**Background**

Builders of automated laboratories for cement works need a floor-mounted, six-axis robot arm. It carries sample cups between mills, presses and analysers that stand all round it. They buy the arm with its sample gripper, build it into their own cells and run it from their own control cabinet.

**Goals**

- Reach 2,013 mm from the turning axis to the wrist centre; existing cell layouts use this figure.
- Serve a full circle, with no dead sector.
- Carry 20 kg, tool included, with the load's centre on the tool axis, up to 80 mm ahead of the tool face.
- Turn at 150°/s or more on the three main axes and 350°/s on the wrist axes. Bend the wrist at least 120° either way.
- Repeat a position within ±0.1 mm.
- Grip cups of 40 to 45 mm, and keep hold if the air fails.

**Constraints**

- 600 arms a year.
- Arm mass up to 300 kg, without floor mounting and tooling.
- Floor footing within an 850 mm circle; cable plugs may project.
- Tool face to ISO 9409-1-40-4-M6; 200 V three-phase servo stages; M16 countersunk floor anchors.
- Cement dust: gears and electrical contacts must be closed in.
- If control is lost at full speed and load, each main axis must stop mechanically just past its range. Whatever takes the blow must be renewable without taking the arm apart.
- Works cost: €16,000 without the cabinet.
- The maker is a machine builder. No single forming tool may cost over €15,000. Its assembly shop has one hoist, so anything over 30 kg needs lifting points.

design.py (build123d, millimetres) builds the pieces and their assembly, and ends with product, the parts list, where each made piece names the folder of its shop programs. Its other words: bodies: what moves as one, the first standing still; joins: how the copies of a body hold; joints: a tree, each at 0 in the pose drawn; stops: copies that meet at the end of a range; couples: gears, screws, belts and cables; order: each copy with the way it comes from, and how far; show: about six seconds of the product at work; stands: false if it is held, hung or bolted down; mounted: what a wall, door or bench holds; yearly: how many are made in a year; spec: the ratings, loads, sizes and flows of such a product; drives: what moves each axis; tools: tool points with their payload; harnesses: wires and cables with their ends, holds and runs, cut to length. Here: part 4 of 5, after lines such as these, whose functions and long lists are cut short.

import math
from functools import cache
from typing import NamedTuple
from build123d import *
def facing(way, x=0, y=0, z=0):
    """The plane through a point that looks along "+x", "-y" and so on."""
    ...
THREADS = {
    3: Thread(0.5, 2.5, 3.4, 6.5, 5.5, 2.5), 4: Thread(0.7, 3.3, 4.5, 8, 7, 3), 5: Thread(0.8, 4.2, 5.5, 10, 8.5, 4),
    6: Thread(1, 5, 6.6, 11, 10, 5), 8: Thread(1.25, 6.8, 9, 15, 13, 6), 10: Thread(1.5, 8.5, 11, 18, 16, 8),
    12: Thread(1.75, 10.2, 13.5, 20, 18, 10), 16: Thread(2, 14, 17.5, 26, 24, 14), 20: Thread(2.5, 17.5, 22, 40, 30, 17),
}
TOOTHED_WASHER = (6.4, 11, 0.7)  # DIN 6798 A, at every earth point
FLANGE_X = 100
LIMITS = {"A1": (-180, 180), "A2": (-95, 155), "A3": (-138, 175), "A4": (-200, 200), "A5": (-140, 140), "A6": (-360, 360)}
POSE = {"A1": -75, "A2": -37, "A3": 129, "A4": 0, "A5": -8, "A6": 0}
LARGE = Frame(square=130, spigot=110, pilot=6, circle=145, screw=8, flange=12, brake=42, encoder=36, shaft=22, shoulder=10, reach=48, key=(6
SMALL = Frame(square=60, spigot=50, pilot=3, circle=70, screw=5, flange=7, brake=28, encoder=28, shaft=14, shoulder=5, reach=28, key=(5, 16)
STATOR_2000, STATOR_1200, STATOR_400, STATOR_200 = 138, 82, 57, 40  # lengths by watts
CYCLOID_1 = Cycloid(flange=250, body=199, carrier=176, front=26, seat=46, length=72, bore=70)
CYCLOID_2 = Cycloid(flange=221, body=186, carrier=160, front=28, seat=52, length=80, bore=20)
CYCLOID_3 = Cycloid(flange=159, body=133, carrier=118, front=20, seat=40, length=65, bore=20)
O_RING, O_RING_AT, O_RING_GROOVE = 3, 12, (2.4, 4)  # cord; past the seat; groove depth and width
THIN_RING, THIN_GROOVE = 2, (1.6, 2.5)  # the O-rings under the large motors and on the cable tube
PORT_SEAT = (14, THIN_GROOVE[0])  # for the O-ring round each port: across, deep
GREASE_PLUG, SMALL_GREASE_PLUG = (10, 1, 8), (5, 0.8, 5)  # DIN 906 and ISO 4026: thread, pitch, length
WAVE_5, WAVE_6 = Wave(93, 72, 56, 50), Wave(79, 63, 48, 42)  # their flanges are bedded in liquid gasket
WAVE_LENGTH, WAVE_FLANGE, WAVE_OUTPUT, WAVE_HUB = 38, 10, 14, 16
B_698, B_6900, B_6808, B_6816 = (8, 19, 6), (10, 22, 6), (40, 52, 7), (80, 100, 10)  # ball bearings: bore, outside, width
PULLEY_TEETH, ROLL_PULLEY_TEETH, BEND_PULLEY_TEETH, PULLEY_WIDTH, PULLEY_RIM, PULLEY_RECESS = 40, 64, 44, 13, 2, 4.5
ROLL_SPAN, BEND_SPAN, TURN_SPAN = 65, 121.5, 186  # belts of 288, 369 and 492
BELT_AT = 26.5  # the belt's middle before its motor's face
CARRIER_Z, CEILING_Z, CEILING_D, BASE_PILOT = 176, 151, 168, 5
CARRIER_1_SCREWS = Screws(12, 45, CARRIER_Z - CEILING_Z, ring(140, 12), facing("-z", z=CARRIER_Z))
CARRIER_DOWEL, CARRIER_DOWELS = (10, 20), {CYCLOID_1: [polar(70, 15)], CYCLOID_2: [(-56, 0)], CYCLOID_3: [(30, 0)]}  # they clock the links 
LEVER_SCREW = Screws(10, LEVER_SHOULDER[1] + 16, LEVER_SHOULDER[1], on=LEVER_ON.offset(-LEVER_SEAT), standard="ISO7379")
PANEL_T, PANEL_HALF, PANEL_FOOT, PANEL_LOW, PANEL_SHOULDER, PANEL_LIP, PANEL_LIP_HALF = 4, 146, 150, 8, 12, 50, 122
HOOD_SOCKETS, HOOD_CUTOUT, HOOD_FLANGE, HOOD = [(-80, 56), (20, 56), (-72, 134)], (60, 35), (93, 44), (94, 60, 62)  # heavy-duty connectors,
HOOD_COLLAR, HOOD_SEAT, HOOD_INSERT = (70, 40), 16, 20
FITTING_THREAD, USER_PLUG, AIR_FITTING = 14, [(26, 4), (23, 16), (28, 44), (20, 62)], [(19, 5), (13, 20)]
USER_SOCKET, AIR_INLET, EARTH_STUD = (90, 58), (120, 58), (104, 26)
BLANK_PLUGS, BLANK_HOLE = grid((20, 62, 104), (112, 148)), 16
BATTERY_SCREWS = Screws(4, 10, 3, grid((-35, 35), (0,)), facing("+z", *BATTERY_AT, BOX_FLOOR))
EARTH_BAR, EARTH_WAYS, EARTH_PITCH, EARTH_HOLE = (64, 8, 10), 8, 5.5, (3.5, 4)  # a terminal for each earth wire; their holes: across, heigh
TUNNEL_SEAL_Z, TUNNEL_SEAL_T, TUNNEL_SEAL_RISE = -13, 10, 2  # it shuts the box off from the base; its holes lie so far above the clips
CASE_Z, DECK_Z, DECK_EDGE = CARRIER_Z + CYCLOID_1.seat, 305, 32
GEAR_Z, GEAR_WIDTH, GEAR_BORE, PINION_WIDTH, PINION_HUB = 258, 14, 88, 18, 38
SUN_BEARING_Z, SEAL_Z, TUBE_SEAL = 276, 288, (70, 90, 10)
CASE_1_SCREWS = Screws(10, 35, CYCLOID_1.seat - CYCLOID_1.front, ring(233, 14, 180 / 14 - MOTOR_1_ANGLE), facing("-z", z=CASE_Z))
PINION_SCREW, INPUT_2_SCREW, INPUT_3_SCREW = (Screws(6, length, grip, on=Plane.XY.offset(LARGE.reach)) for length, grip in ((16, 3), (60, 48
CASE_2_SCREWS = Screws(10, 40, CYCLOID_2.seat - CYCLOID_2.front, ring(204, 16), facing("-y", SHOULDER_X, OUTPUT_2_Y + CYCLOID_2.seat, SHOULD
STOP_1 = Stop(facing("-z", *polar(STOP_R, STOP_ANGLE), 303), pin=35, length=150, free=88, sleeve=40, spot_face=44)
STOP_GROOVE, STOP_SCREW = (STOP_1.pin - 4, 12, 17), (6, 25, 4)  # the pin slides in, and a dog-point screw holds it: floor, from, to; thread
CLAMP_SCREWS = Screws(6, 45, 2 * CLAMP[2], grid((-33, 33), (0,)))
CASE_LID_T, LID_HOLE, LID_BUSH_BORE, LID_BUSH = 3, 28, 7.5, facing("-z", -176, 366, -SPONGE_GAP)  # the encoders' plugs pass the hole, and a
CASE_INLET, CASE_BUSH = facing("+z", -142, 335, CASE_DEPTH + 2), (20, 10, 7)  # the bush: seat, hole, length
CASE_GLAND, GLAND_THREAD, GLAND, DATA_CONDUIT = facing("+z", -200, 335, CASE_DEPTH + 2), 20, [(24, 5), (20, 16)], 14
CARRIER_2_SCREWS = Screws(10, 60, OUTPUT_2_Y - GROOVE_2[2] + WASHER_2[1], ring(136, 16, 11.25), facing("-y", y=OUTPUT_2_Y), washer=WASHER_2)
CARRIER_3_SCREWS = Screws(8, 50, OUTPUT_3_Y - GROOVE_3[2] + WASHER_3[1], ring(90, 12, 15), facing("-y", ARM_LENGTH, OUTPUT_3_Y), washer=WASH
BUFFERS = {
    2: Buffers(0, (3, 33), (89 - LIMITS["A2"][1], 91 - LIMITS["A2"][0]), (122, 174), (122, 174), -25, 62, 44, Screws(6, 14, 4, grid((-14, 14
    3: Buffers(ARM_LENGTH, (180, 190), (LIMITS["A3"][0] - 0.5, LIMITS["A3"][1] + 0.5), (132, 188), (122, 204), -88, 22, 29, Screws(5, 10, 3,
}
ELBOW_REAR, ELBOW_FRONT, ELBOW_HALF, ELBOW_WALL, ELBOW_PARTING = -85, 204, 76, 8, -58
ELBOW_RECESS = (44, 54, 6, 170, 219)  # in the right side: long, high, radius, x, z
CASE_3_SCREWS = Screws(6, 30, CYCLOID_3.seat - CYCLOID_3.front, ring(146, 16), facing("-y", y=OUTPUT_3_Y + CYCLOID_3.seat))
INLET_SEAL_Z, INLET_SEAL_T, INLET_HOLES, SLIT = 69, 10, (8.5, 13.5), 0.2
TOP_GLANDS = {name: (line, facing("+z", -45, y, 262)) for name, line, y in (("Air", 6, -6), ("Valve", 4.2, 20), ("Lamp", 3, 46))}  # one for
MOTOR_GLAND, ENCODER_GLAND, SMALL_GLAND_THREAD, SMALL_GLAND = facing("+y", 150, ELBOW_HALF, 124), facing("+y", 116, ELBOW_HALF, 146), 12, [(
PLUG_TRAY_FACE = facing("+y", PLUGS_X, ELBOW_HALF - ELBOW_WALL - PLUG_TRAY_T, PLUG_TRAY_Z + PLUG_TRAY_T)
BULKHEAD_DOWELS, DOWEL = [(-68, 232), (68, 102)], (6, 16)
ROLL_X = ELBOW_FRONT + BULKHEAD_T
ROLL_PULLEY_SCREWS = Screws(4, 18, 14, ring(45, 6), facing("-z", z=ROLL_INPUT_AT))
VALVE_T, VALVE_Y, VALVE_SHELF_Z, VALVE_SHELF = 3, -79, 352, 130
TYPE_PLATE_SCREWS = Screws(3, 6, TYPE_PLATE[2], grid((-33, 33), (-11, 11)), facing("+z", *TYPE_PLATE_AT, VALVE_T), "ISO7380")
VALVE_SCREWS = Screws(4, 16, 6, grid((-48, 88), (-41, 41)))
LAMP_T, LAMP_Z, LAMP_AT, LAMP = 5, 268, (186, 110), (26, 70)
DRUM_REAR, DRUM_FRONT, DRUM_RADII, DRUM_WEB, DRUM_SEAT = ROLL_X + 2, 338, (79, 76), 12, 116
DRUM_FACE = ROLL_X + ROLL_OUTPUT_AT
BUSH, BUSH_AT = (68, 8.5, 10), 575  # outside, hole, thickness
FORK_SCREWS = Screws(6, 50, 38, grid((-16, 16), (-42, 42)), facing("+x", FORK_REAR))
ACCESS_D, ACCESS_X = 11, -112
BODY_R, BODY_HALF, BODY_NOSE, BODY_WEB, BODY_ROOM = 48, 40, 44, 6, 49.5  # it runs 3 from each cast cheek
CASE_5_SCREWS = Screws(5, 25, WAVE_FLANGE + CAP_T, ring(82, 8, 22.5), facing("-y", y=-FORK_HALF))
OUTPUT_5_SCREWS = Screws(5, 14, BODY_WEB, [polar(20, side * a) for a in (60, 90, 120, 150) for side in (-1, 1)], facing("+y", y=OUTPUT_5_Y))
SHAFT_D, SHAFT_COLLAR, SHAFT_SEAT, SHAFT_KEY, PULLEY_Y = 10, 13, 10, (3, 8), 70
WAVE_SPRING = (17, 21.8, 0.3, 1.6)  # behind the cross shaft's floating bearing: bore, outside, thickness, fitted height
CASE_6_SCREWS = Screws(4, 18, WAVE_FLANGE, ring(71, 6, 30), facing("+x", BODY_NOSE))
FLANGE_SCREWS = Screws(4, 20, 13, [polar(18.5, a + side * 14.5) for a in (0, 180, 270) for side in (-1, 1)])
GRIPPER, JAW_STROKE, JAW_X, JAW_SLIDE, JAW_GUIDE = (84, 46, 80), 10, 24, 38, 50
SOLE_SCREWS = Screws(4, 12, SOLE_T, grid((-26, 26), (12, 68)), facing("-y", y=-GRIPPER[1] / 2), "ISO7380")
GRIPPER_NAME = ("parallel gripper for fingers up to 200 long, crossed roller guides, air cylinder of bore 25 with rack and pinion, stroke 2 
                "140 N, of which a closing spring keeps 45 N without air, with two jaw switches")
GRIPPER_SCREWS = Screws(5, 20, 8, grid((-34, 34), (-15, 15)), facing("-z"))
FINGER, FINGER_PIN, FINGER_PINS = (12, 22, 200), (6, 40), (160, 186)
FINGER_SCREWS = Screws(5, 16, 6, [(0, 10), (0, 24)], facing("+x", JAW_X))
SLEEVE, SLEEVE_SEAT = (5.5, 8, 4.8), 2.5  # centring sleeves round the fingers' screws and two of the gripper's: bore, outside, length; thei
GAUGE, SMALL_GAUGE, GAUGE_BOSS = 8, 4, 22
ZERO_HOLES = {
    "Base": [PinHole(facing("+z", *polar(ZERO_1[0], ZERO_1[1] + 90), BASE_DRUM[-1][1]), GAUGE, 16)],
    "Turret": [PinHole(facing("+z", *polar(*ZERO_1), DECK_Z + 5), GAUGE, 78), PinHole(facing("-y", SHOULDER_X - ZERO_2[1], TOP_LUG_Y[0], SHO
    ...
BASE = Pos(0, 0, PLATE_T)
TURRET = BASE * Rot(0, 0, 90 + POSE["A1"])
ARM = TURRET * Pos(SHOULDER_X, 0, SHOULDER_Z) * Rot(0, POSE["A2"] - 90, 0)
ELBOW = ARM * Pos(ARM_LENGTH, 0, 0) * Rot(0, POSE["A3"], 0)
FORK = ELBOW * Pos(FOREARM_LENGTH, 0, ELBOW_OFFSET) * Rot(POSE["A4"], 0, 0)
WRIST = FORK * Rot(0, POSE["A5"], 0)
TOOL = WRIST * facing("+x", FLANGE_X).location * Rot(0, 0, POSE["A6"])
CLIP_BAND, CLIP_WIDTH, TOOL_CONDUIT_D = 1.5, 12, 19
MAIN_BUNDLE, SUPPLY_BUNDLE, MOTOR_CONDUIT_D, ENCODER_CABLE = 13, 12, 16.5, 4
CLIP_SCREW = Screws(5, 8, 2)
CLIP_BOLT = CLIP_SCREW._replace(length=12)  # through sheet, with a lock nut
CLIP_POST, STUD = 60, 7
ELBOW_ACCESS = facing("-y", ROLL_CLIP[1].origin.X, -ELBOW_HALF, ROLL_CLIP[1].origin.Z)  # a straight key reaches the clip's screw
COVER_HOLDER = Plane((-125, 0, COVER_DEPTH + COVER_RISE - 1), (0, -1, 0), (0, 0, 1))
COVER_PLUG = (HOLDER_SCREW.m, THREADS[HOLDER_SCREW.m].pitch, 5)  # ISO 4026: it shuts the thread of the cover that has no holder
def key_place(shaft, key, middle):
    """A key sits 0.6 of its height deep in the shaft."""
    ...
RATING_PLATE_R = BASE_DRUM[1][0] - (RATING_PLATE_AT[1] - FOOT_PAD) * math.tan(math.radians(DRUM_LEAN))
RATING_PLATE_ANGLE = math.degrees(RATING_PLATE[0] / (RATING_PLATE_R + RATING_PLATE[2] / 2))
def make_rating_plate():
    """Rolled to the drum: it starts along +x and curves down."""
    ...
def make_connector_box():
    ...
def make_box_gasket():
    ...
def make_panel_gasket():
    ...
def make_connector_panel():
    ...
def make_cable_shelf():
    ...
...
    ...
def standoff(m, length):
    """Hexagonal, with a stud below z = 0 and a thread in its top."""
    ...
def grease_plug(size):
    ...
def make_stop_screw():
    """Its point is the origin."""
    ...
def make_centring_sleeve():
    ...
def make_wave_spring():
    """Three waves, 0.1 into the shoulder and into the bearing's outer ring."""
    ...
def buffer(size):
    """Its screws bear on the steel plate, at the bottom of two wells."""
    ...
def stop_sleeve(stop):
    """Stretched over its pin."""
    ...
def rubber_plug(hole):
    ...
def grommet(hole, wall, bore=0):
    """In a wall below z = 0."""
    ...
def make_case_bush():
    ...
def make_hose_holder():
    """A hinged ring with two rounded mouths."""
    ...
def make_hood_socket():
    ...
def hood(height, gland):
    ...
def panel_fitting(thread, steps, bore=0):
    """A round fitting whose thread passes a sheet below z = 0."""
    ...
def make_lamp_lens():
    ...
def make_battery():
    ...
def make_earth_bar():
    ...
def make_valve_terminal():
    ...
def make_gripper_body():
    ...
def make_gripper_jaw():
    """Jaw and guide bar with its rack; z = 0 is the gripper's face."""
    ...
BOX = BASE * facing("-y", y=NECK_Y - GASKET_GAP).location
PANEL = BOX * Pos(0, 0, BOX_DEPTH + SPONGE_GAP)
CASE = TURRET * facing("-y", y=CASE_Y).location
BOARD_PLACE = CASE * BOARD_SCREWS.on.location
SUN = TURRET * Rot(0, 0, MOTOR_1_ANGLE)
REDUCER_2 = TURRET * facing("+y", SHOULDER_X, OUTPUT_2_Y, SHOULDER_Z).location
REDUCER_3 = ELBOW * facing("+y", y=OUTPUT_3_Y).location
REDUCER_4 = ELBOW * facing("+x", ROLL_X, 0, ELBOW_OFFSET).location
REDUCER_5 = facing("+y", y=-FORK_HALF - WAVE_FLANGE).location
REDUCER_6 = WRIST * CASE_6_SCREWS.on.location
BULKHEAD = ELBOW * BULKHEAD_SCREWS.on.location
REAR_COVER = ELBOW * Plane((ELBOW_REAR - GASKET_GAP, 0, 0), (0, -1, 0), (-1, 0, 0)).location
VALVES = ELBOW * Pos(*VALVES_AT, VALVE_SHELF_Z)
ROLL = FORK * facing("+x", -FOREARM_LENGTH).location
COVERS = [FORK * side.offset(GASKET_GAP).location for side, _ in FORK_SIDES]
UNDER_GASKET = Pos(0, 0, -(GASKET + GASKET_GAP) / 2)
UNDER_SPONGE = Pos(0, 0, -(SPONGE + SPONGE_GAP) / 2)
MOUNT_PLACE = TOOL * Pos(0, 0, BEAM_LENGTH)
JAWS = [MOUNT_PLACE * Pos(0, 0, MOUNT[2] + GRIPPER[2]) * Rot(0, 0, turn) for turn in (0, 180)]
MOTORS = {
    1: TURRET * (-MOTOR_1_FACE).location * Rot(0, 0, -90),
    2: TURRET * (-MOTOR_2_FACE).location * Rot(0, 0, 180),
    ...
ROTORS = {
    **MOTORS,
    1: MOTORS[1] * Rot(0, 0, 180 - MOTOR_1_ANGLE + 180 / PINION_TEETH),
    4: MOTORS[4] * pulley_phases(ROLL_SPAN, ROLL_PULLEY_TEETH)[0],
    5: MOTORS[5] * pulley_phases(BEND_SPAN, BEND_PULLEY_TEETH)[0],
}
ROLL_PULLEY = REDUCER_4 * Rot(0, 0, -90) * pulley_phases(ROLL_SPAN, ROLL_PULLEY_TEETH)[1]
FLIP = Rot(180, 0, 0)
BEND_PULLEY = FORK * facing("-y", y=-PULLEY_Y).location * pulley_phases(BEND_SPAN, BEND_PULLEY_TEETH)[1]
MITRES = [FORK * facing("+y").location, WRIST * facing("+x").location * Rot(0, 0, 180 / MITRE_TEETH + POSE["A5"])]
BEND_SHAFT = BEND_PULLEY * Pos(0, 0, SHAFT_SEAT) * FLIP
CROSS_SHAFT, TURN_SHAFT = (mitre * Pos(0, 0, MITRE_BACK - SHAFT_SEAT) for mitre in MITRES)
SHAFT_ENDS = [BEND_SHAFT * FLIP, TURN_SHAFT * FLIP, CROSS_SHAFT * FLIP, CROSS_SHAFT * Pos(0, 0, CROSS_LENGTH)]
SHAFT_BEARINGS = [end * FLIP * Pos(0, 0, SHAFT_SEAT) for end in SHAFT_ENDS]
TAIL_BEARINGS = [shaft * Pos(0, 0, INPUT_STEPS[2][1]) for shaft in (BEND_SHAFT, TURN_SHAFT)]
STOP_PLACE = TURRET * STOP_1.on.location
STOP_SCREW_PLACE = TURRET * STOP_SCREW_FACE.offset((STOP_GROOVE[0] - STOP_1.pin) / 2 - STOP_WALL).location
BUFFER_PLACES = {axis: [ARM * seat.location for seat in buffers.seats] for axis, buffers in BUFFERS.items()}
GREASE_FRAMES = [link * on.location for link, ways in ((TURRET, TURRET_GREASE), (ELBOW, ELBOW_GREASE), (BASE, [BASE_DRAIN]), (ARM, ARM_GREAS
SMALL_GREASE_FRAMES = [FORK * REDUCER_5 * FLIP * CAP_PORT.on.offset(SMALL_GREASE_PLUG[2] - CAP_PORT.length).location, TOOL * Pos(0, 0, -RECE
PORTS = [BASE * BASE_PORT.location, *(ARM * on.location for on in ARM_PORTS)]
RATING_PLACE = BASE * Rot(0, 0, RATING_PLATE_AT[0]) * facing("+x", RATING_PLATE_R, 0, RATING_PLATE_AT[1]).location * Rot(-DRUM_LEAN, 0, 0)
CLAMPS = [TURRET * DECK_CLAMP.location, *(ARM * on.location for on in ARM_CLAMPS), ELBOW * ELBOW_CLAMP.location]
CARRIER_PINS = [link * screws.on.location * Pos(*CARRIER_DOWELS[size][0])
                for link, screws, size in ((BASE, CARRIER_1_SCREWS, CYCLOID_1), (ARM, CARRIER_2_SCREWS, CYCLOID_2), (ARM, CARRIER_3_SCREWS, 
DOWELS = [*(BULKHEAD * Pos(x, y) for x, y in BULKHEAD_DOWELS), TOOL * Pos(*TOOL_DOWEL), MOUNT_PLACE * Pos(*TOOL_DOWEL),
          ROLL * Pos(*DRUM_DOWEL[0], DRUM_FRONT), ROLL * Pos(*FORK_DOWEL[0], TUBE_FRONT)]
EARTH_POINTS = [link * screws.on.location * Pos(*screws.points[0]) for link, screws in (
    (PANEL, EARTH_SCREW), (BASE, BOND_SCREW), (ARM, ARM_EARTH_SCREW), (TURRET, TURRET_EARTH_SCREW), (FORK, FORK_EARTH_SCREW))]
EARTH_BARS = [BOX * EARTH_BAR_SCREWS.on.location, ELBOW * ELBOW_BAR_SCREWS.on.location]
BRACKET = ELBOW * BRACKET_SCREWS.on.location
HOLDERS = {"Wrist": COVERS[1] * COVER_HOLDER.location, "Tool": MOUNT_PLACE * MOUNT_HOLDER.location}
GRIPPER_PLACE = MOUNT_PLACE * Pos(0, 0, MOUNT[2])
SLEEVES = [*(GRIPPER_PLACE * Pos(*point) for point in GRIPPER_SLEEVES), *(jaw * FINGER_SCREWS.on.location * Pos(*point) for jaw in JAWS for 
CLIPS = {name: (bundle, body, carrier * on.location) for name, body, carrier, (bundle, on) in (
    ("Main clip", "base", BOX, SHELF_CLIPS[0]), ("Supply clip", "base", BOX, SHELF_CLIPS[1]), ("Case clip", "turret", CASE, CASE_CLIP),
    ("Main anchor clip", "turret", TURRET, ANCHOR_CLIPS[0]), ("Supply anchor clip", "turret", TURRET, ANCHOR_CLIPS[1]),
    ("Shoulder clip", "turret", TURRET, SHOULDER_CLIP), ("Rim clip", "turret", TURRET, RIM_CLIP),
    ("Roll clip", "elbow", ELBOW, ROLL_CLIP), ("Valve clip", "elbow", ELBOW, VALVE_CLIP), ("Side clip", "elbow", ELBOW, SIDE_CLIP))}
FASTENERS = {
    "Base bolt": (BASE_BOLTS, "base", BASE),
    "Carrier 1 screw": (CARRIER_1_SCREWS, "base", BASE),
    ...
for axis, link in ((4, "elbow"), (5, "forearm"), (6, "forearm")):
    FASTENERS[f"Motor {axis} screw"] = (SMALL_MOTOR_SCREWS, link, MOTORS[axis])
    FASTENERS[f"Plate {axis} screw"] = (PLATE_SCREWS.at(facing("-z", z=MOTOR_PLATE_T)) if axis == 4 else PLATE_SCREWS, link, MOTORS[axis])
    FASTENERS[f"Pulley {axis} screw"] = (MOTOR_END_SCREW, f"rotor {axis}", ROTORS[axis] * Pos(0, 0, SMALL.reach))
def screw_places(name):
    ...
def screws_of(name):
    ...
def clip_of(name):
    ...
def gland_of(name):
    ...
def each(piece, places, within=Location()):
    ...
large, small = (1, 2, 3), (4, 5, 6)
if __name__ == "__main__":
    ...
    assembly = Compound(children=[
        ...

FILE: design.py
        RATING_PLACE * Pos(0, 0, 0.1 - RATING_PLATE_R) * Rot(0, -RATING_PLATE_ANGLE / 2, 0) * Pos(0, 0, RATING_PLATE_R) * make_rating_plate(),  # Rating plate-1
        BOX * make_connector_box(),  # Connector box-1
        BOX * UNDER_GASKET * make_box_gasket(),  # Box gasket-1
        BOX * make_cable_shelf(),  # Cable shelf-1
        BOX * BATTERY_SCREWS.on.location * make_battery(),  # Battery-1
        *each(make_earth_bar(), EARTH_BARS),  # Earth bar
        BOX * Pos(0, 0, TUNNEL_SEAL_Z) * make_tunnel_seal(),  # Tunnel seal-1
        PANEL * make_connector_panel(),  # Connector panel-1
        PANEL * UNDER_SPONGE * make_panel_gasket(),  # Panel gasket-1
        *each(make_hood_socket(), [PANEL * Pos(x, y, PANEL_T) for x, y in HOOD_SOCKETS]),  # Panel socket
        *each(hood(HOOD[2], gland=True), [PANEL * Pos(x, y, PANEL_T) for x, y in HOOD_SOCKETS[:2]]),  # Hooded plug
        PANEL * Pos(*HOOD_SOCKETS[2], PANEL_T) * hood(HOOD_SEAT + 6, gland=False),  # Socket cap-1
        PANEL * Pos(*USER_SOCKET, PANEL_T) * panel_fitting(20, USER_PLUG),  # Tool connector-1
        PANEL * Pos(*USER_SOCKET) * FLIP * nut(20, 24, 3),  # Connector nut-1
        PANEL * Pos(*AIR_INLET, PANEL_T) * panel_fitting(14, AIR_FITTING, bore=4),  # Air inlet-1
        PANEL * Pos(*AIR_INLET) * FLIP * nut(14, 17, 4),  # Inlet nut-1
        PANEL * Pos(*EARTH_STUD, PANEL_T) * nut(6, 10, 5.2),  # Earth nut-1
        *each(washer(*TOOTHED_WASHER), EARTH_POINTS),  # Toothed washer
        *each(grommet(BLANK_HOLE, PANEL_T), [PANEL * Pos(x, y, PANEL_T) for x, y in BLANK_PLUGS]),  # Blank plug

        BASE * Pos(0, 0, CARRIER_Z) * cycloid_carrier(CYCLOID_1, CARRIER_1_SCREWS),  # Reducer 1 carrier-1
        TURRET * Pos(0, 0, CARRIER_Z) * cycloid_case(CYCLOID_1, CASE_1_SCREWS),  # Reducer 1 case-1
        SUN * Pos(0, 0, CARRIER_Z) * make_sun_sleeve(),  # Reducer 1 input-1
        TURRET * Pos(0, 0, CASE_Z + O_RING_AT) * case_ring(CYCLOID_1),  # Reducer 1 O-ring-1
        SUN * Pos(0, 0, GEAR_Z) * make_centre_gear(),  # Centre gear-1
        TURRET * Pos(0, 0, SUN_BEARING_Z) * inner_ring(B_6816),  # Gear bearing inner-1
        TURRET * Pos(0, 0, SUN_BEARING_Z) * outer_ring(B_6816),  # Gear bearing outer-1
        TURRET * Pos(0, 0, SEAL_Z) * make_tube_seal(),  # Tube seal-1
        TURRET * make_turret(),  # Turret-1
        ROTORS[1] * Pos(0, 0, LARGE.shoulder) * make_pinion(),  # Pinion-1
        ROTORS[1] * Pos(0, 0, LARGE.shoulder + PINION_LENGTH) * washer(6.4, 28, 2),  # Pinion washer-1
        STOP_PLACE * Pos(0, 0, -STOP_1.depth) * make_stop_1_pin(),  # Stop 1 pin-1
        STOP_PLACE * stop_sleeve(STOP_1),  # Stop 1 sleeve-1
        STOP_SCREW_PLACE * make_stop_screw(),  # Stop 1 screw-1
        TURRET * Pos(0, 0, DECK_Z) * make_cable_hood(),  # Cable hood-1
        TURRET * Pos(0, 0, DECK_Z) * make_cable_anchor(),  # Cable anchor-1
        CASE * make_board_case(),  # Board case-1
        CASE * make_case_lid(),  # Case lid-1
        CASE * UNDER_SPONGE * make_lid_gasket(),  # Lid gasket-1
        CASE * LID_BUSH.offset(CASE_LID_T).location * grommet(LID_HOLE, CASE_LID_T, LID_BUSH_BORE),  # Lid grommet-1
        CASE * CASE_INLET.location * make_case_bush(),  # Case bush-1
        CASE * CASE_GLAND.location * panel_fitting(GLAND_THREAD, GLAND, DATA_CONDUIT),  # Case gland-1
        BOARD_PLACE * make_encoder_board(),  # Encoder board-1
        *each(grease_plug(GREASE_PLUG), GREASE_FRAMES),  # Grease plug
        *each(grease_plug(SMALL_GREASE_PLUG), SMALL_GREASE_FRAMES),  # Small grease plug
        *each(o_ring(PORT_SEAT[0] - THIN_RING, THIN_RING), PORTS, Pos(0, 0, -PORT_SEAT[1] / 2)),  # Port O-ring
        *each(make_conduit_clamp(), [*CLAMPS, *(clamp * Pos(0, 0, CLAMP_SCREWS.grip) * FLIP for clamp in CLAMPS)]),  # Conduit clamp

        REDUCER_2 * cycloid_case(CYCLOID_2, CASE_2_SCREWS),  # Reducer 2 case-1
        ARM * (-CARRIER_2_SCREWS.on).location * cycloid_carrier(CYCLOID_2, CARRIER_2_SCREWS),  # Reducer 2 carrier-1
        ROTORS[2] * input_gear(INPUT_2_SCREW),  # Reducer 2 input-1
        REDUCER_2 * Pos(0, 0, CYCLOID_2.seat + O_RING_AT) * case_ring(CYCLOID_2),  # Reducer 2 O-ring-1
        ARM * make_lower_arm(),  # Lower arm-1
        *each(dowel(*CARRIER_DOWEL), CARRIER_PINS, Pos(0, 0, -CARRIER_DOWEL[1] / 2)),  # Carrier dowel
        *each(buffer(BUFFERS[2]), BUFFER_PLACES[2]),  # Buffer 2
        *each(buffer(BUFFERS[3]), BUFFER_PLACES[3]),  # Buffer 3

        REDUCER_3 * cycloid_case(CYCLOID_3, CASE_3_SCREWS),  # Reducer 3 case-1
        ARM * (-CARRIER_3_SCREWS.on).location * cycloid_carrier(CYCLOID_3, CARRIER_3_SCREWS),  # Reducer 3 carrier-1
        ROTORS[3] * input_gear(INPUT_3_SCREW),  # Reducer 3 input-1
        REDUCER_3 * Pos(0, 0, CYCLOID_3.seat + O_RING_AT) * case_ring(CYCLOID_3),  # Reducer 3 O-ring-1
        ELBOW * make_elbow_housing(),  # Elbow housing-1
        REAR_COVER * make_rear_cover(),  # Rear cover-1
        REAR_COVER * UNDER_GASKET * make_rear_gasket(),  # Rear gasket-1
        gland_of("Air"),  # Air gland-1
        gland_of("Valve"),  # Valve gland-1
        gland_of("Lamp"),  # Lamp gland-1
        ELBOW * PLUG_TRAY_FACE.location * make_plug_tray(),  # Plug tray-1
        ELBOW * facing("-y", ELBOW_RECESS[3], 2 - ELBOW_HALF, ELBOW_RECESS[4]).location * make_serial_plate(),  # Serial plate-1
        ELBOW * MOTOR_GLAND.location * panel_fitting(GLAND_THREAD, GLAND, DATA_CONDUIT),  # Motor gland-1
        ELBOW * ENCODER_GLAND.location * panel_fitting(SMALL_GLAND_THREAD, SMALL_GLAND, ENCODER_CABLE),  # Encoder gland-1
        ELBOW * Pos(0, 0, INLET_SEAL_Z) * make_inlet_seal(),  # Inlet seal-1
        CLIPS["Roll clip"][2] * Pos(0, 0, -CLIP_POST) * standoff(CLIP_SCREW.m, CLIP_POST),  # Clip post-1
        BRACKET * make_valve_bracket(),  # Valve bracket-1
        BRACKET * TYPE_PLATE_SCREWS.on.location * make_type_plate(),  # Type plate-1
        VALVES * make_valve_terminal(),  # Valve terminal-1

        *each(lock_nut(VALVE_SCREWS.m), [VALVES * Pos(x, y, -VALVE_T) * FLIP for x, y in VALVE_SCREWS.points]),  # Valve nut
        *each(lock_nut(CLIP_BOLT.m), [CLIPS["Valve clip"][2] * Pos(0, 0, -VALVE_T) * FLIP, CLIPS["Main anchor clip"][2] * Pos(0, 0, CLIP_SCREW.grip)]),  # Clip nut
        ELBOW * Pos(0, 0, LAMP_Z) * make_lamp_bracket(),  # Lamp bracket-1
        ELBOW * Pos(*LAMP_AT, LAMP_Z + LAMP_T) * panel_fitting(16, [(20, 14), LAMP]),  # Signal lamp-1
        ELBOW * Pos(*LAMP_AT, LAMP_Z + LAMP_T + LAMP[1]) * make_lamp_lens(),  # Lamp lens-1
        ELBOW * Pos(*LAMP_AT, LAMP_Z) * FLIP * nut(16, 19, 3),  # Lamp nut-1

        BULKHEAD * make_bulkhead(),  # Bulkhead-1
        *each(dowel(*DOWEL), DOWELS, Pos(0, 0, -DOWEL[1] / 2)),  # Dowel
        REDUCER_4 * make_roll_case(),  # Reducer 4 case-1
        ROLL * Pos(0, 0, ROLL_X) * make_roll_output(),  # Reducer 4 output-1
        ROLL_PULLEY * make_roll_input(),  # Reducer 4 input-1
        ROLL_PULLEY * make_roll_pulley(),  # Roll pulley-1
        MOTORS[4] * Pos(0, 0, BELT_AT) * Rot(0, 0, 180) * belt(ROLL_SPAN, ROLL_PULLEY_TEETH),  # Roll belt-1
        BULKHEAD * make_motor_saddle(),  # Motor saddle-1
        ROLL * make_roll_drum(),  # Roll drum-1
        ROLL * Pos(0, 0, DRUM_FACE + DRUM_WEB) * make_roll_liner(),  # Roll liner-1
        ROLL * make_forearm_tube(),  # Forearm tube-1
        ROLL * Pos(0, 0, BUSH_AT) * make_cable_bush(),  # Cable bush-1

        FORK * make_wrist_fork(),  # Wrist fork-1
        *each(rubber_plug(ACCESS_D), [*(FORK * facing("+x", ACCESS_X, y, z).location for y, z in FORK_SCREWS.points), ELBOW * ELBOW_ACCESS.location]),  # Access plug
        FORK * ZERO_HOLES["Wrist fork"][0].on.location * rubber_plug(SMALL_GAUGE),  # Gauge plug-1
        *each(make_wrist_cover(), COVERS),  # Wrist cover
        *each(make_wrist_gasket(), COVERS, UNDER_GASKET),  # Wrist gasket
        COVERS[0] * COVER_HOLDER.location * grease_plug(COVER_PLUG),  # Cover plug-1
        WRIST * make_wrist_body(),  # Wrist body-1
        FORK * REDUCER_5 * wave_case(WAVE_5, CASE_5_SCREWS),  # Reducer 5 case-1
        WRIST * REDUCER_5 * wave_output(WAVE_5, OUTPUT_5_SCREWS),  # Reducer 5 output-1
        BEND_SHAFT * Pos(0, 0, INPUT_STEPS[1][1]) * wave_generator(WAVE_5),  # Reducer 5 input-1
        FORK * REDUCER_5 * FLIP * make_bearing_cap(),  # Bearing cap-1
        MITRES[0] * make_wrist_journal(),  # Wrist journal-1
        MITRES[0] * Pos(0, 0, JOURNAL_END) * inner_ring(B_6808),  # Wrist bearing inner-1
        MITRES[0] * Pos(0, 0, JOURNAL_END) * outer_ring(B_6808),  # Wrist bearing outer-1
        *each(make_input_shaft(), [BEND_SHAFT, TURN_SHAFT]),  # Input shaft
        CROSS_SHAFT * make_cross_shaft(),  # Cross shaft-1
        *each(make_key(SHAFT_KEY), [shaft * key_place(SHAFT_D, SHAFT_KEY, z) for shaft, keys in ((BEND_SHAFT, INPUT_KEYS), (TURN_SHAFT, INPUT_KEYS), (CROSS_SHAFT, CROSS_KEYS)) for z in keys]),  # Shaft key
        *each(washer(4.3, 12, 1), SHAFT_ENDS, Pos(0, 0, 0.5)),  # Shaft washer
        *each(inner_ring(B_6900), SHAFT_BEARINGS),  # Shaft bearing inner
        *each(outer_ring(B_6900), SHAFT_BEARINGS),  # Shaft bearing outer
        MITRES[0] * Pos(0, 0, PULLEY_Y - B_6900[2] - WAVE_SPRING[3]) * make_wave_spring(),  # Wave spring-1
        *each(inner_ring(B_698), TAIL_BEARINGS),  # Tail bearing inner
        *each(outer_ring(B_698), TAIL_BEARINGS),  # Tail bearing outer
        *each(make_generator_spacer(), TAIL_BEARINGS, Pos(0, 0, -GENERATOR_SPACER[2])),  # Generator spacer
        WRIST * REDUCER_5 * Pos(0, 0, WAVE_LENGTH - SPACER_LENGTH) * make_bearing_spacer(),  # Bearing spacer-1
        *each(make_mitre_gear(), MITRES),  # Mitre gear
        BEND_PULLEY * pulley(SHAFT_D, SHAFT_KEY, 16, 2, BEND_PULLEY_TEETH),  # Bend pulley-1
        MITRES[0] * Pos(0, 0, PULLEY_Y) * pulley(SHAFT_D, SHAFT_KEY, 16, 2),  # Turn pulley-1
        MOTORS[5] * Pos(0, 0, BELT_AT) * belt(BEND_SPAN, BEND_PULLEY_TEETH),  # Bend belt-1
        MOTORS[6] * Pos(0, 0, BELT_AT) * belt(TURN_SPAN),  # Turn belt-1
        REDUCER_6 * wave_case(WAVE_6, CASE_6_SCREWS),  # Reducer 6 case-1
        TOOL * Pos(0, 0, BODY_NOSE - FLANGE_X) * wave_output(WAVE_6, FLANGE_SCREWS),  # Reducer 6 output-1
        TURN_SHAFT * Pos(0, 0, INPUT_STEPS[1][1]) * wave_generator(WAVE_6),  # Reducer 6 input-1
        TOOL * Pos(0, 0, -FLANGE_T) * make_tool_flange(),  # Tool flange-1

        *each(motor_stator(LARGE, STATOR_1200), [MOTORS[1], MOTORS[3]]),  # Motor 1200 W stator
        *each(motor_rotor(LARGE, STATOR_1200), [ROTORS[1], ROTORS[3]]),  # Motor 1200 W rotor
        *each(motor_brake(LARGE), [MOTORS[1], MOTORS[3]], Pos(0, 0, -STATOR_1200)),  # Motor 1200 W brake
        *each(motor_encoder(LARGE), [MOTORS[1], MOTORS[3]], Pos(0, 0, -STATOR_1200 - LARGE.brake)),  # Motor 1200 W encoder
        MOTORS[2] * motor_stator(LARGE, STATOR_2000),  # Motor 2000 W stator-1
        ROTORS[2] * motor_rotor(LARGE, STATOR_2000),  # Motor 2000 W rotor-1
        MOTORS[2] * Pos(0, 0, -STATOR_2000) * motor_brake(LARGE),  # Motor 2000 W brake-1
        MOTORS[2] * Pos(0, 0, -STATOR_2000 - LARGE.brake) * motor_encoder(LARGE),  # Motor 2000 W encoder-1
        MOTORS[4] * motor_stator(SMALL, STATOR_400),  # Motor 400 W stator-1
        ROTORS[4] * motor_rotor(SMALL, STATOR_400),  # Motor 400 W rotor-1
        MOTORS[4] * Pos(0, 0, -STATOR_400) * motor_brake(SMALL),  # Motor 400 W brake-1
        MOTORS[4] * Pos(0, 0, -STATOR_400 - SMALL.brake) * motor_encoder(SMALL),  # Motor 400 W encoder-1
        *each(motor_stator(SMALL, STATOR_200), [MOTORS[5], MOTORS[6]]),  # Motor 200 W stator
        *each(motor_rotor(SMALL, STATOR_200), [ROTORS[5], ROTORS[6]]),  # Motor 200 W rotor
        *each(motor_brake(SMALL), [MOTORS[5], MOTORS[6]], Pos(0, 0, -STATOR_200)),  # Motor 200 W brake
        *each(motor_encoder(SMALL), [MOTORS[5], MOTORS[6]], Pos(0, 0, -STATOR_200 - SMALL.brake)),  # Motor 200 W encoder
        *each(make_key(LARGE.key), [ROTORS[axis] for axis in large], motor_key_place(LARGE)),  # Large key
        *each(o_ring(LARGE.spigot + THIN_GROOVE[1], THIN_RING), [MOTORS[axis] for axis in large], Pos(0, 0, THIN_GROOVE[0] / 2)),  # Motor O-ring
        *each(make_key(SMALL.key), [ROTORS[axis] for axis in small], motor_key_place(SMALL)),  # Small key
        *each(make_motor_plate(), [MOTORS[axis] for axis in small]),  # Motor plate
        *each(pulley(SMALL.shaft, SMALL.key, 24, BELT_AT - PULLEY_WIDTH / 2 - SMALL.shoulder, flanged=True), [ROTORS[axis] for axis in small], Pos(0, 0, SMALL.shoulder)),  # Motor pulley
        *each(washer(5.3, 20, 1.2), [ROTORS[axis] for axis in small], Pos(0, 0, SMALL.reach + 0.5)),  # Pulley washer

        *each(make_beam_flange(), [TOOL, MOUNT_PLACE * Rot(0, 180, 0)]),  # Beam flange
        TOOL * Pos(0, 0, BEAM_SEAM) * make_beam_tube(),  # Beam tube-1
        MOUNT_PLACE * make_gripper_mount(),  # Gripper mount-1
        GRIPPER_PLACE * make_gripper_body(),  # Gripper body-1
        GRIPPER_PLACE * SOLE_SCREWS.on.location * make_gripper_sole(),  # Gripper sole-1
        *each(make_gripper_jaw(), JAWS),  # Gripper jaw
        *each(make_finger(), JAWS),  # Finger
        *each(make_centring_sleeve(), SLEEVES),  # Centring sleeve
        *each(dowel(*FINGER_PIN), [jaw * facing("+y", JAW_X + FINGER[0] / 2, -FINGER_PIN[1] / 2, z).location for jaw in JAWS for z in FINGER_PINS]),  # Finger pin

        clip_of("Main clip"),  # Main clip-1
        clip_of("Supply clip"),  # Supply clip-1
        clip_of("Case clip"),  # Case clip-1
        clip_of("Main anchor clip"),  # Main anchor clip-1
        clip_of("Supply anchor clip"),  # Supply anchor clip-1
        clip_of("Shoulder clip"),  # Shoulder clip-1
        clip_of("Rim clip"),  # Rim clip-1
        clip_of("Roll clip"),  # Roll clip-1
        clip_of("Valve clip"),  # Valve clip-1
        clip_of("Side clip"),  # Side clip-1
        *each(make_hose_holder(), HOLDERS.values()),  # Hose holder

        *screws_of("Base bolt"),  # Base bolt
        *screws_of("Carrier 1 screw"),  # Carrier 1 screw
        *screws_of("Cable tube screw"),  # Cable tube screw
        *screws_of("Tube liner screw"),  # Tube liner screw
        *screws_of("Base tray screw"),  # Base tray screw
        *screws_of("Lever screw"),  # Lever screw
        *screws_of("Striking plate screw"),  # Striking plate screw
        *screws_of("Box screw"),  # Box screw
        *screws_of("Bond screw"),  # Bond screw
        *screws_of("Panel screw"),  # Panel screw
        *screws_of("Socket screw"),  # Socket screw
        *screws_of("Earth screw"),  # Earth screw
        *screws_of("Battery screw"),  # Battery screw
        *screws_of("Earth bar screw"),  # Earth bar screw
        *screws_of("Shelf screw"),  # Shelf screw
        *screws_of("Case 1 screw"),  # Case 1 screw
        *screws_of("Centre gear screw"),  # Centre gear screw
        *screws_of("Motor 1 screw"),  # Motor 1 screw
        *screws_of("Pinion screw"),  # Pinion screw
        *screws_of("Case 2 screw"),  # Case 2 screw
        *screws_of("Motor 2 screw"),  # Motor 2 screw
        *screws_of("Input 2 screw"),  # Input 2 screw
        *screws_of("Anchor screw"),  # Anchor screw
        *screws_of("Turret earth screw"),  # Turret earth screw
        *screws_of("Hood screw"),  # Hood screw
        *screws_of("Board case screw"),  # Board case screw
        *screws_of("Lid screw"),  # Lid screw
        *screws_of("Board screw"),  # Board screw
        *screws_of("Blanking screw"),  # Blanking screw
        *screws_of("Deck clamp screw"),  # Deck clamp screw
        *screws_of("Carrier 2 screw"),  # Carrier 2 screw
        *screws_of("Carrier 3 screw"),  # Carrier 3 screw
        *screws_of("Arm clamp screw"),  # Arm clamp screw
        *screws_of("Arm earth screw"),  # Arm earth screw
        *screws_of("Buffer 2 screw"),  # Buffer 2 screw
        *screws_of("Buffer 3 screw"),  # Buffer 3 screw
        *screws_of("Case 3 screw"),  # Case 3 screw
        *screws_of("Motor 3 screw"),  # Motor 3 screw
        *screws_of("Input 3 screw"),  # Input 3 screw
        *screws_of("Elbow clamp screw"),  # Elbow clamp screw
        *screws_of("Elbow bar screw"),  # Elbow bar screw
        *screws_of("Plug tray screw"),  # Plug tray screw
        *screws_of("Rear cover screw"),  # Rear cover screw
        *screws_of("Bulkhead screw"),  # Bulkhead screw
        *screws_of("Case 4 screw"),  # Case 4 screw
        *screws_of("Roll pulley screw"),  # Roll pulley screw
        *screws_of("Bracket screw"),  # Bracket screw
        *screws_of("Type plate screw"),  # Type plate screw
        *screws_of("Saddle screw"),  # Saddle screw
        *screws_of("Valve screw"),  # Valve screw
        *screws_of("Lamp screw"),  # Lamp screw
        *screws_of("Drum screw"),  # Drum screw
        *screws_of("Liner screw"),  # Liner screw
        *screws_of("Forearm screw"),  # Forearm screw
        *screws_of("Fork screw"),  # Fork screw
        *screws_of("Fork earth screw"),  # Fork earth screw
        *screws_of("Case 5 screw"),  # Case 5 screw
        *screws_of("Journal screw"),  # Journal screw
        *screws_of("Wrist cover screw"),  # Wrist cover screw
        *screws_of("Output 5 screw"),  # Output 5 screw
        *screws_of("Case 6 screw"),  # Case 6 screw
        *screws_of("Bend shaft screw"),  # Bend shaft screw
        *screws_of("Turn shaft screw"),  # Turn shaft screw
        *screws_of("Cross shaft screw"),  # Cross shaft screw
        *screws_of("Flange screw"),  # Flange screw
        *screws_of("Beam screw"),  # Beam screw
        *screws_of("Mount screw"),  # Mount screw
        *screws_of("Gripper screw"),  # Gripper screw
        *screws_of("Sole screw"),  # Sole screw
        *screws_of("Left finger screw"),  # Left finger screw
        *screws_of("Right finger screw"),  # Right finger screw
        *screws_of("Motor 4 screw"),  # Motor 4 screw
        *screws_of("Plate 4 screw"),  # Plate 4 screw
        *screws_of("Pulley 4 screw"),  # Pulley 4 screw
        *screws_of("Motor 5 screw"),  # Motor 5 screw
        *screws_of("Plate 5 screw"),  # Plate 5 screw
        *screws_of("Pulley 5 screw"),  # Pulley 5 screw
        *screws_of("Motor 6 screw"),  # Motor 6 screw
        *screws_of("Plate 6 screw"),  # Plate 6 screw
        *screws_of("Pulley 6 screw"),  # Pulley 6 screw
        *screws_of("Main clip screw"),  # Main clip screw
        *screws_of("Supply clip screw"),  # Supply clip screw
        *screws_of("Case clip screw"),  # Case clip screw
        *screws_of("Supply anchor clip screw"),  # Supply anchor clip screw
        *screws_of("Shoulder clip screw"),  # Shoulder clip screw
        *screws_of("Rim clip screw"),  # Rim clip screw
        *screws_of("Roll clip screw"),  # Roll clip screw
        *screws_of("Valve clip screw"),  # Valve clip screw
        *screws_of("Side clip screw"),  # Side clip screw
        *screws_of("Wrist holder screw"),  # Wrist holder screw
        *screws_of("Tool holder screw"),  # Tool holder screw
    ])


# ================================================================ pieces
BLUE, GREY = "#1b2a5c paint", "#2b2d30 paint"
# The A356 castings that carry load are ordered in temper T6 (yield 165 MPa): the foundry quenches and ages them before they are machined.
A356, AL, STEEL, SHEET, STAINLESS = "aluminium A356", "aluminium 6061-T6", "mild steel S235", "steel DC01", "stainless steel 304"
TOUGH, NBR = "alloy steel 42CrMo4", ("rubber NBR", "black rubber")
FOAM = ("foam", "black rubber")  # closed-cell EPDM sponge, ASTM D1056 2A2: 35 to 63 kPa at a quarter's squeeze
MADE = {
    "Floor plate": (STEEL, "#a9aca8 paint"), "Base": ("ductile iron", BLUE), "Stop lever": (TOUGH, "blackened steel"), "Striking plate": (TOUGH, "blackened steel"), "Cable tube": (STEEL, "blackened steel"),
    "Connector box": (A356, BLUE), "Box gasket": NBR, "Cable shelf": (STEEL, "zinc steel"), "Connector panel": (STEEL, GREY), "Panel gasket": FOAM,
    "Centre gear": ("case-hardening steel 16MnCr5", "steel"), "Pinion": ("case-hardening steel 16MnCr5", "steel"), "Turret": ("ductile iron", BLUE),
    "Cable anchor": (SHEET, "zinc steel"), "Cable hood": (A356, BLUE), "Board case": (A356, BLUE), "Case lid": (SHEET, BLUE), "Lid gasket": FOAM, "Encoder board": ("FR4", "green plastic"), "Conduit clamp": (AL, "aluminium"),
    "Lower arm": (A356, BLUE), "Elbow housing": (A356, BLUE), "Rear cover": (A356, BLUE), "Rear gasket": NBR, "Inlet seal": NBR,
    "Valve bracket": (STAINLESS, "stainless steel"), "Lamp bracket": ("structural steel S355", BLUE), "Bulkhead": (AL, BLUE), "Motor plate": (STEEL, "blackened steel"),
    "Roll drum": (A356, BLUE), "Roll liner": ("acetal (POM)", "white plastic"), "Forearm tube": (A356, BLUE), "Cable bush": NBR,
    "Wrist fork": (A356, BLUE), "Wrist cover": (A356, BLUE), "Wrist gasket": NBR, "Wrist body": (A356, BLUE),
    "Bearing cap": (AL, "aluminium"), "Bearing spacer": (AL, "aluminium"), "Wrist journal": ("steel C45", "steel"), "Input shaft": ("steel C45", "steel"), "Cross shaft": ("steel C45", "steel"),
    "Tool flange": ("stainless steel 303", "stainless steel"), "Beam flange": (STAINLESS, "stainless steel"), "Beam tube": (STAINLESS, "stainless steel"), "Gripper mount": (AL, "aluminium"), "Finger": (AL, "aluminium"),
    "Stop 1 pin": ("structural steel S355", "blackened steel"), "Motor saddle": (AL, "aluminium"), "Generator spacer": ("steel C45", "steel"), "Type plate": (STAINLESS, "stainless steel"), "Gripper sole": (AL, "aluminium"),
    "Tube liner": ("acetal (POM)", "white plastic"), "Base tray": ("acetal (POM)", "black plastic"), "Tunnel seal": NBR, "Plug tray": (SHEET, "zinc steel"),
    "Rating plate": ("aluminium 5052-H32", "aluminium"), "Serial plate": ("aluminium 5052-H32", "aluminium"),
}


def thread(diameter, pitch, start, end, male=False):
    return {"male": male, "d": diameter, "pitch": pitch, "from": list(start), "to": list(end)}


def threads_for(screws, depth=None, start=0):
    ends = [[screws.on.from_local_coords((x, y, z)) for z in (-start, -(depth or screws.thread_depth))] for x, y in screws.points]
    return [thread(screws.m, THREADS[screws.m].pitch, *pair) for pair in ends]


def axial_thread(diameter, pitch, start, end, male=False):
    return [thread(diameter, pitch, (0, 0, start), (0, 0, end), male)]


def bought(name, grams, material="steel", finish="steel", **more):
    return {"bought": name, "grams": grams, "material": material, "finish": finish, **more}


def captive_screw(screws, grams):
    across, thick = screws.washer
    return bought(f"socket head screw M{screws.m} x {screws.length}, 12.9, with captive hardened washer, {across} across and {thick} thick", grams, finish="blackened steel",
                  threads=axial_thread(screws.m, THREADS[screws.m].pitch, -2 * thick, -screws.length, male=True))


CODINGS = {1200: 1, 2000: 2}  # the keyways of the large motors' sockets: no plug of motor 1 enters motor 2, nor the reverse


def motor_pieces(watts, frame, torque, grams):
    rated, top = (2000, 5000) if frame is LARGE else (3000, 6000)
    name = f"AC servo motor {watts} W 200 V, {frame.square} flange, {torque} N m at {rated} rpm, wound for {top} rpm, with 24 V spring brake, absolute encoder and shaft seal"
    name += f", sockets in coding {CODINGS[watts]}" if frame is LARGE else ""
    return {f"Motor {watts} W stator": bought(name, 0.58 * grams, finish=BLUE if frame is LARGE else "black paint"),
            f"Motor {watts} W rotor": bought(name, 0.2 * grams, threads=threads_for(rotor_thread(frame))),
            f"Motor {watts} W brake": bought(name, 0.18 * grams, finish=BLUE if frame is LARGE else "grey paint"),
            f"Motor {watts} W encoder": bought(name, 0.04 * grams, "aluminium", BLUE if frame is LARGE else "black plastic")}


def reducer_pieces(axis, name, output, grams, output_threads, input_threads=()):
    return {f"Reducer {axis} case": bought(name, grams[0], finish=BLUE if axis in (1, 2, 3, 6) else "grey steel"),
            f"Reducer {axis} {output}": bought(name, grams[1], threads=output_threads),
            f"Reducer {axis} input": bought(name, grams[2], threads=list(input_threads))}


def bearing_pieces(name, kind, grams):
    return {f"{name} inner": bought(kind, 0.4 * grams), f"{name} outer": bought(kind, 0.6 * grams)}


INSERT = "modular insert with leading earth contact and 3 x 40 A, 8 x 16 A and 16 x 10 A contacts"
PIECES = {
    **{name: {"folder": name.lower().replace(" ", "_"), "material": material, "finish": finish} for name, (material, finish) in MADE.items()},
    **{name: {"bought": f"{pattern.standard} M{pattern.m}x{pattern.length}"} for name, (pattern, *_) in FASTENERS.items()},
    **{name: bought(f"cushioned loop clamp for a bundle of {bundle}, band 12 wide", bundle / 2 + 1, finish="zinc steel") for name, (bundle, _, _) in CLIPS.items()},
    "Hose holder": bought(f"hinged swivel holder for corrugated conduit of {TOOL_CONDUIT_D}, with retaining rib and steel screw bush", 6, "PA6", "black plastic"),
    "Lever screw": bought("shoulder screw ISO 7379 12 x 20, M10", 41, threads=axial_thread(10, 1.5, -LEVER_SCREW.grip, -LEVER_SCREW.length, male=True)),
    "Carrier 2 screw": captive_screw(CARRIER_2_SCREWS, 58), "Carrier 3 screw": captive_screw(CARRIER_3_SCREWS, 34),
    **motor_pieces(1200, LARGE, 5.7, 7000), **motor_pieces(2000, LARGE, 9.5, 10000), **motor_pieces(400, SMALL, 1.27, 1500), **motor_pieces(200, SMALL, 0.64, 1100),
    **reducer_pieces(1, "hollow cycloidal reducer, size 100, 36.75 to 1, 980 N m, with main bearings and seals", "carrier", (7600, 11900, 1100),
                     threads_for(CARRIER_1_SCREWS.at(facing("-z"))), threads_for(SUN_THREADS, 9)),
    **reducer_pieces(2, "cycloidal reducer, size 125, 161 to 1, 1225 N m, with main bearings and seal", "carrier", (5400, 8500, 400), threads_for(CARRIER_2_SCREWS.at(facing("-z")))),
    **reducer_pieces(3, "cycloidal reducer, size 42, 141 to 1, 412 N m, with main bearings and seal", "carrier", (2300, 4000, 370), threads_for(CARRIER_3_SCREWS.at(facing("-z")))),
    **reducer_pieces(4, "strain wave reducer, hollow unit 32 with raised output, 50 to 1, 76 N m, crossed roller bearing", "output", (3060, 900, 400),
                     threads_for(ROLL_OUTPUT_THREADS), threads_for(ROLL_PULLEY_SCREWS, 6)),
    **reducer_pieces(5, "strain wave reducer, high-torque unit 20, 80 to 1, 44 N m, crossed roller bearing", "output", (560, 300, 120), threads_for(OUTPUT_5_SCREWS.at(Plane.XY.offset(WAVE_LENGTH)))),
    **reducer_pieces(6, "strain wave reducer, high-torque unit 17, 50 to 1, 21 N m, crossed roller bearing", "output", (390, 200, 90), threads_for(FLANGE_SCREWS.at(Plane.XY.offset(WAVE_LENGTH)))),
    **{f"Reducer {axis} O-ring": bought(f"O-ring {size.body - 6} x {O_RING} NBR", 4, *NBR) for axis, size in enumerate((CYCLOID_1, CYCLOID_2, CYCLOID_3), 1)},
    **bearing_pieces("Gear bearing", "thin section bearing 80 x 100 x 10, radial, 13 kN", 150), **bearing_pieces("Wrist bearing", "thin section bearing 40 x 52 x 7, radial, sealed, 3.4 kN", 33),
    **bearing_pieces("Shaft bearing", "deep groove ball bearing 10 x 22 x 6, sealed", 10), **bearing_pieces("Tail bearing", "deep groove ball bearing 8 x 19 x 6, open, clearance C3", 7),
    "Motor O-ring": bought("O-ring 110 x 2 NBR", 1.4, *NBR), "Tube O-ring": bought("O-ring 66 x 2 NBR", 0.8, *NBR), "Port O-ring": bought("O-ring 10 x 2 NBR", 0.15, *NBR),
    "Tube seal": bought("rotary shaft seal 70 x 90 x 10, type A, nbr", 50, *NBR),
    "Mitre gear": bought("mitre bevel gear, module 1.5, 20 teeth, bore 10 with keyway, hardened", 45),
    "Motor pulley": bought("timing pulley HTD 3M, 40 teeth, 9 mm belt, bore 14, keyway, two flanges", 40, "aluminium", "aluminium"),
    **{f"{name} pulley": bought(f"timing pulley HTD 3M, {teeth} teeth, 9 mm belt, bore 10, keyway, short hub, no flanges", grams, "aluminium", "aluminium")
       for name, teeth, grams in (("Bend", BEND_PULLEY_TEETH, 40), ("Turn", PULLEY_TEETH, 32))},
    "Roll pulley": bought("timing pulley HTD 3M, 64 teeth, 9 mm belt, bore 36, six holes", 65, "aluminium", "aluminium"),
    **{f"{name} belt": bought(f"timing belt round-tooth 3 mm, 9 wide, endless, {length} long", length / 50, "rubber", "black rubber", flexible=True) for name, length in (("Roll", 288), ("Bend", 369), ("Turn", 492))},
    **{name: bought(f"parallel key DIN 6885 A {w} x {w} x {long}", round(0.0075 * w * w * long, 1)) for name, (w, long) in (("Large key", LARGE.key), ("Small key", SMALL.key), ("Shaft key", SHAFT_KEY))},
    **{name: {"bought": f"ISO2338 {d}x{long}"} for name, (d, long) in (("Carrier dowel", CARRIER_DOWEL), ("Dowel", DOWEL), ("Finger pin", FINGER_PIN))},
    "Pinion washer": bought("shaft end washer 6.4 x 28 x 2", 9), "Pulley washer": bought("large washer 5.3 x 20 x 1.2", 3), "Shaft washer": bought("large washer 4.3 x 12 x 1", 1),
    **{name: bought(f"hardened and ground dowel pin 12 x 36, shank m6, {head} locating head g6 with tapered nose", grams) for name, head, grams in (("Base dowel", "round", 30), ("Diamond pin", "diamond", 28))},
    "Toothed washer": bought("serrated lock washer DIN 6798 A 6.4", 0.35, finish="zinc steel"),
    "Clip post": bought("hexagon standoff M5 x 60, male-female, steel", 25, threads=axial_thread(5, 0.8, 0, -STUD, male=True) + axial_thread(5, 0.8, CLIP_POST, CLIP_POST - 10)),
    "Grease plug": bought("taper screw plug DIN 906 M10x1", 4, threads=axial_thread(*GREASE_PLUG[:2], 0, -GREASE_PLUG[2], male=True)),
    "Small grease plug": bought("set screw ISO 4026 M5 x 5 with sealing coat", 0.5, threads=axial_thread(*SMALL_GREASE_PLUG[:2], 0, -SMALL_GREASE_PLUG[2], male=True)),
    "Cover plug": bought("set screw ISO 4026 M5 x 5 with sealing coat", 0.5, finish="blackened steel", threads=axial_thread(*COVER_PLUG[:2], 0, -COVER_PLUG[2], male=True)),
    "Stop 1 sleeve": bought("polyurethane tube 40 x 34, 90 Shore A, 88 long", 37, "TPU", "#d9d6c8 plastic"),
    "Stop 1 screw": bought("dog-point set screw ISO 4028 M6 x 25", 3.9, finish="blackened steel", threads=axial_thread(STOP_SCREW[0], 1, STOP_SCREW[1], STOP_SCREW[0] / 2, male=True)),
    **{f"Buffer {axis}": bought(f"polyurethane stop buffer {size.wide} x {size.high} x {size.long}, {size.hardness}, bonded to a {size.screws.grip} mm steel plate", grams, "TPU", "black plastic")
       for (axis, size), grams in zip(BUFFERS.items(), (240, 60))},
    "Wave spring": bought("wave spring washer for a bearing of 22, three waves, 2.8 free, 50 N at 1.6", 0.4, "spring steel", flexible=True),
    "Centring sleeve": bought("hardened and ground centring sleeve 8 h6 for M5", 1),
    "Gauge plug": bought("ribbed rubber sealing plug for a hole of 4", 0.1, *NBR),
    "Earth bar": bought(f"brass earth bar, {EARTH_WAYS} screw terminals for 0.5 to 4 mm2", 36, "brass", "nickel"),
    "Access plug": bought("ribbed rubber sealing plug for a hole of 11", 0.5, *NBR), "Blank plug": bought("blind grommet for a hole of 16, wall 4", 2, "rubber EPDM", "grey plastic"),
    "Lid grommet": bought("split rubber sealing grommet for a cable of 7 to 8, hole 28, wall 3", 6, *NBR),
    "Case bush": bought("split rubber cable bush 10 x 20", 3, *NBR),
    "Battery": bought("lithium battery pack 3.6 V 5 Ah, primary, with protection diode, PTC fuse and JST XH socket", 50, "ABS", "black plastic"),
    "Panel socket": bought(f"heavy-duty connector 10 B, bulkhead housing, {INSERT}", 140, "aluminium", "#a7a9a6 paint"),
    "Hooded plug": bought(f"heavy-duty connector 10 B, latching hood with EMC gland, {INSERT}", 260, "aluminium", "#a7a9a6 paint"),
    "Socket cap": bought("heavy-duty connector 10 B, latching cap", 35, "PA6", "#d8d2b8 plastic"),
    "Tool connector": bought("M23 connector, 17-way, panel socket with its plug", 150, "brass", "nickel", threads=axial_thread(20, 1.5, 0, -FITTING_THREAD, male=True)),
    "Air inlet": bought("bulkhead push-in fitting for 6 mm hose, M14x1", 30, "brass", "nickel", threads=axial_thread(14, 1, 0, -FITTING_THREAD, male=True)),

    **{name: bought("straight fitting for conduit of size 10, M20x1.5", 6, "PA6", finish, threads=axial_thread(GLAND_THREAD, 1.5, 0, -FITTING_THREAD, male=True))
       for name, finish in (("Case gland", "#e2e2dc plastic"), ("Motor gland", "black plastic"))},
    "Encoder gland": bought("sealing fitting for a cable of 3 to 6, M12x1.5", 4, "PA6", "black plastic", threads=axial_thread(SMALL_GLAND_THREAD, 1.5, 0, -FITTING_THREAD, male=True)),
    **{f"{name} gland": bought(f"sealing fitting for a line of {line}, M12x1.5", 4, "PA6", "black plastic", threads=axial_thread(SMALL_GLAND_THREAD, 1.5, 0, -FITTING_THREAD, male=True))
       for name, (line, _) in TOP_GLANDS.items()},
    "Connector nut": bought("hex lock nut M20x1.5", 5, "brass", "nickel", threads=axial_thread(20, 1.5, 0, 3)),
    "Inlet nut": bought("hex lock nut M14x1", 3, "brass", "nickel", threads=axial_thread(14, 1, 0, 4)),
    "Lamp nut": bought("hex lock nut M16x1", 3, "brass", "nickel", threads=axial_thread(16, 1, 0, 3)),
    "Earth nut": {"bought": "ISO4032 M6"}, "Valve nut": {"bought": "ISO10511 M4"}, "Clip nut": {"bought": "ISO7040 M5"},
    "Signal lamp": bought("LED signal lamp 24 V 0.5 W, M16x1, M8 socket", 40, "PC", "#1b2a5c plastic", threads=axial_thread(16, 1, 0, -FITTING_THREAD, male=True)),
    "Lamp lens": bought("LED signal lamp 24 V 0.5 W, M16x1, M8 socket", 4, "PC", "#e4e04a plastic"),
    "Valve terminal": bought("valve terminal, four 5/2 solenoid valves 24 V 1 W, with pressure switch and sensor inputs", 650, "aluminium", "#e2e2dc plastic"),
    "Gripper body": bought(GRIPPER_NAME, 600, "aluminium", "black paint", threads=threads_for(GRIPPER_SCREWS, start=SLEEVE_SEAT) + threads_for(SOLE_SCREWS)),
    "Gripper jaw": bought(GRIPPER_NAME, 300, finish="blackened steel", threads=threads_for(FINGER_SCREWS, start=SLEEVE_SEAT)),
}


# ================================================================ bodies and joints
def of(name, *numbers):
    """Copies of a piece; without numbers, all the screws of that name, or the one copy."""
    return [f"{name}-{k}" for k in numbers or range(1, len(screw_places(name)) + 1 if name in FASTENERS else 2)]


def ones(*names):
    return [copy for name in names for copy in of(name)]


def motor(axis, *parts):
    watts, number = {1: (1200, 1), 2: (2000, 1), 3: (1200, 2), 4: (400, 1), 5: (200, 1), 6: (200, 2)}[axis]
    return [f"Motor {watts} W {part}-{number}" for part in parts or ("stator", "brake", "encoder")]


def spot(frame, x=0, y=0, z=0):
    return [round(v, 3) for v in (frame * Pos(x, y, z)).position]


def way(frame, x=0, y=0, z=1):
    return [round(v, 7) for v in ((frame * Pos(x, y, z)).position - frame.position).normalized()]


BODIES = {
    "base": [*ones("Floor plate", "Base", "Cable tube", "Tube O-ring", "Connector box", "Box gasket", "Panel gasket", "Cable shelf", "Battery", "Connector panel", "Socket cap", "Reducer 1 carrier"),
             *ones("Base dowel", "Diamond pin", "Carrier dowel", "Tube liner", "Base tray", "Tunnel seal", "Earth bar", "Rating plate", "Port O-ring"), *of("Toothed washer", 1, 2), *of("Striking plate", 1, 2), "Grease plug-7"],
    "stop lever": ones("Stop lever"),
    "turret": [*ones("Turret", "Reducer 1 case", "Reducer 1 O-ring", "Gear bearing outer", "Tube seal", "Stop 1 pin", "Stop 1 sleeve", "Stop 1 screw", "Cable anchor", "Cable hood",
                     "Board case", "Case lid", "Lid gasket", "Lid grommet", "Case bush", "Case gland", "Encoder board", "Reducer 2 case", "Reducer 2 O-ring"),
               *motor(1), *motor(2), *of("Motor O-ring", 1, 2), *of("Grease plug", 1, 2, 3, 4), *of("Conduit clamp", 1, 5), "Clip nut-2", "Toothed washer-4"],
    "lower arm": [*ones("Lower arm", "Reducer 2 carrier", "Reducer 3 carrier"), *of("Buffer 2", 1, 2), *of("Buffer 3", 1, 2), *of("Conduit clamp", 2, 3, 6, 7),
                  *of("Carrier dowel", 2, 3), *of("Port O-ring", 2, 3), *of("Grease plug", 8, 9), "Toothed washer-3"],
    "elbow": [*ones("Elbow housing", "Reducer 3 case", "Reducer 3 O-ring", "Rear cover", "Rear gasket", "Clip post", "Valve bracket", "Valve terminal", "Lamp bracket", "Signal lamp", "Lamp lens", "Lamp nut",
                    "Bulkhead", "Reducer 4 case", "Roll belt", "Motor plate", "Inlet seal", "Clip nut", "Motor gland", "Encoder gland", "Motor saddle", "Type plate"), "Motor O-ring-3", *of("Valve nut", 1, 2, 3, 4),
              *motor(3), *motor(4), *of("Grease plug", 5, 6), *of("Conduit clamp", 4, 8), *of("Dowel", 1, 2), "Access plug-5",
              *ones("Air gland", "Valve gland", "Lamp gland", "Plug tray", "Serial plate"), "Earth bar-2"],
    "forearm": [*ones("Roll drum", "Roll liner", "Reducer 4 output", "Forearm tube", "Cable bush", "Wrist fork", "Reducer 5 case", "Bearing cap", "Wrist journal", "Wrist bearing inner", "Bend belt", "Turn belt"),
                *motor(5), *motor(6), *of("Access plug", 1, 2, 3, 4), *of("Wrist cover", 1, 2), *of("Wrist gasket", 1, 2), *of("Motor plate", 2, 3), *of("Shaft bearing outer", 1, 3, 4), *of("Dowel", 5, 6),
                *ones("Wave spring", "Gauge plug", "Small grease plug", "Cover plug", "Hose holder"), "Toothed washer-5"],
    "wrist": [*ones("Wrist body", "Reducer 5 output", "Bearing spacer", "Wrist bearing outer", "Reducer 6 case"), *of("Grease plug", 10, 11), "Shaft bearing outer-2", "Tail bearing outer-1"],
    "tool": [*ones("Tool flange", "Reducer 6 output", "Beam tube", "Gripper mount", "Gripper body", "Gripper sole"), "Tail bearing outer-2", *of("Beam flange", 1, 2), *of("Dowel", 3, 4),
             *of("Centring sleeve", 1, 2), "Small grease plug-2", "Hose holder-2"],
    "left jaw": ["Gripper jaw-1", "Finger-1", *of("Finger pin", 1, 2), *of("Centring sleeve", 3, 4)],
    "right jaw": ["Gripper jaw-2", "Finger-2", *of("Finger pin", 3, 4), *of("Centring sleeve", 5, 6)],
    "centre gear": ones("Centre gear", "Reducer 1 input", "Gear bearing inner"),
    "rotor 1": [*motor(1, "rotor"), "Large key-1", *ones("Pinion", "Pinion washer")],
    **{f"rotor {axis}": [*motor(axis, "rotor"), f"Large key-{axis}", f"Reducer {axis} input-1"] for axis in (2, 3)},
    **{f"rotor {k + 3}": [*motor(k + 3, "rotor"), f"Small key-{k}", f"Motor pulley-{k}", f"Pulley washer-{k}"] for k in (1, 2, 3)},
    "roll input": ones("Reducer 4 input", "Roll pulley"),
    "bend shaft": [*ones("Input shaft", "Reducer 5 input", "Bend pulley", "Shaft washer", "Shaft bearing inner", "Tail bearing inner", "Generator spacer"), *of("Shaft key", 1, 2)],
    "turn shaft": ["Input shaft-2", "Reducer 6 input-1", "Mitre gear-2", "Shaft washer-2", "Shaft bearing inner-2", "Tail bearing inner-2", "Generator spacer-2", *of("Shaft key", 3, 4)],
    "cross shaft": ["Cross shaft-1", "Mitre gear-1", "Turn pulley-1", *of("Shaft washer", 3, 4), *of("Shaft bearing inner", 3, 4), *of("Shaft key", 5, 6)],
}
for piece_name, (_, body_name, *_) in (FASTENERS | CLIPS).items():
    BODIES[body_name] += of(piece_name)


def hinge(name, on, moves, frame):
    joint = {"name": name, "type": "hinge", "on": on, "moves": moves, "at": spot(frame), "axis": way(frame)}
    return joint | {"range": [limit - POSE[name] for limit in LIMITS[name]]} if name in LIMITS else joint
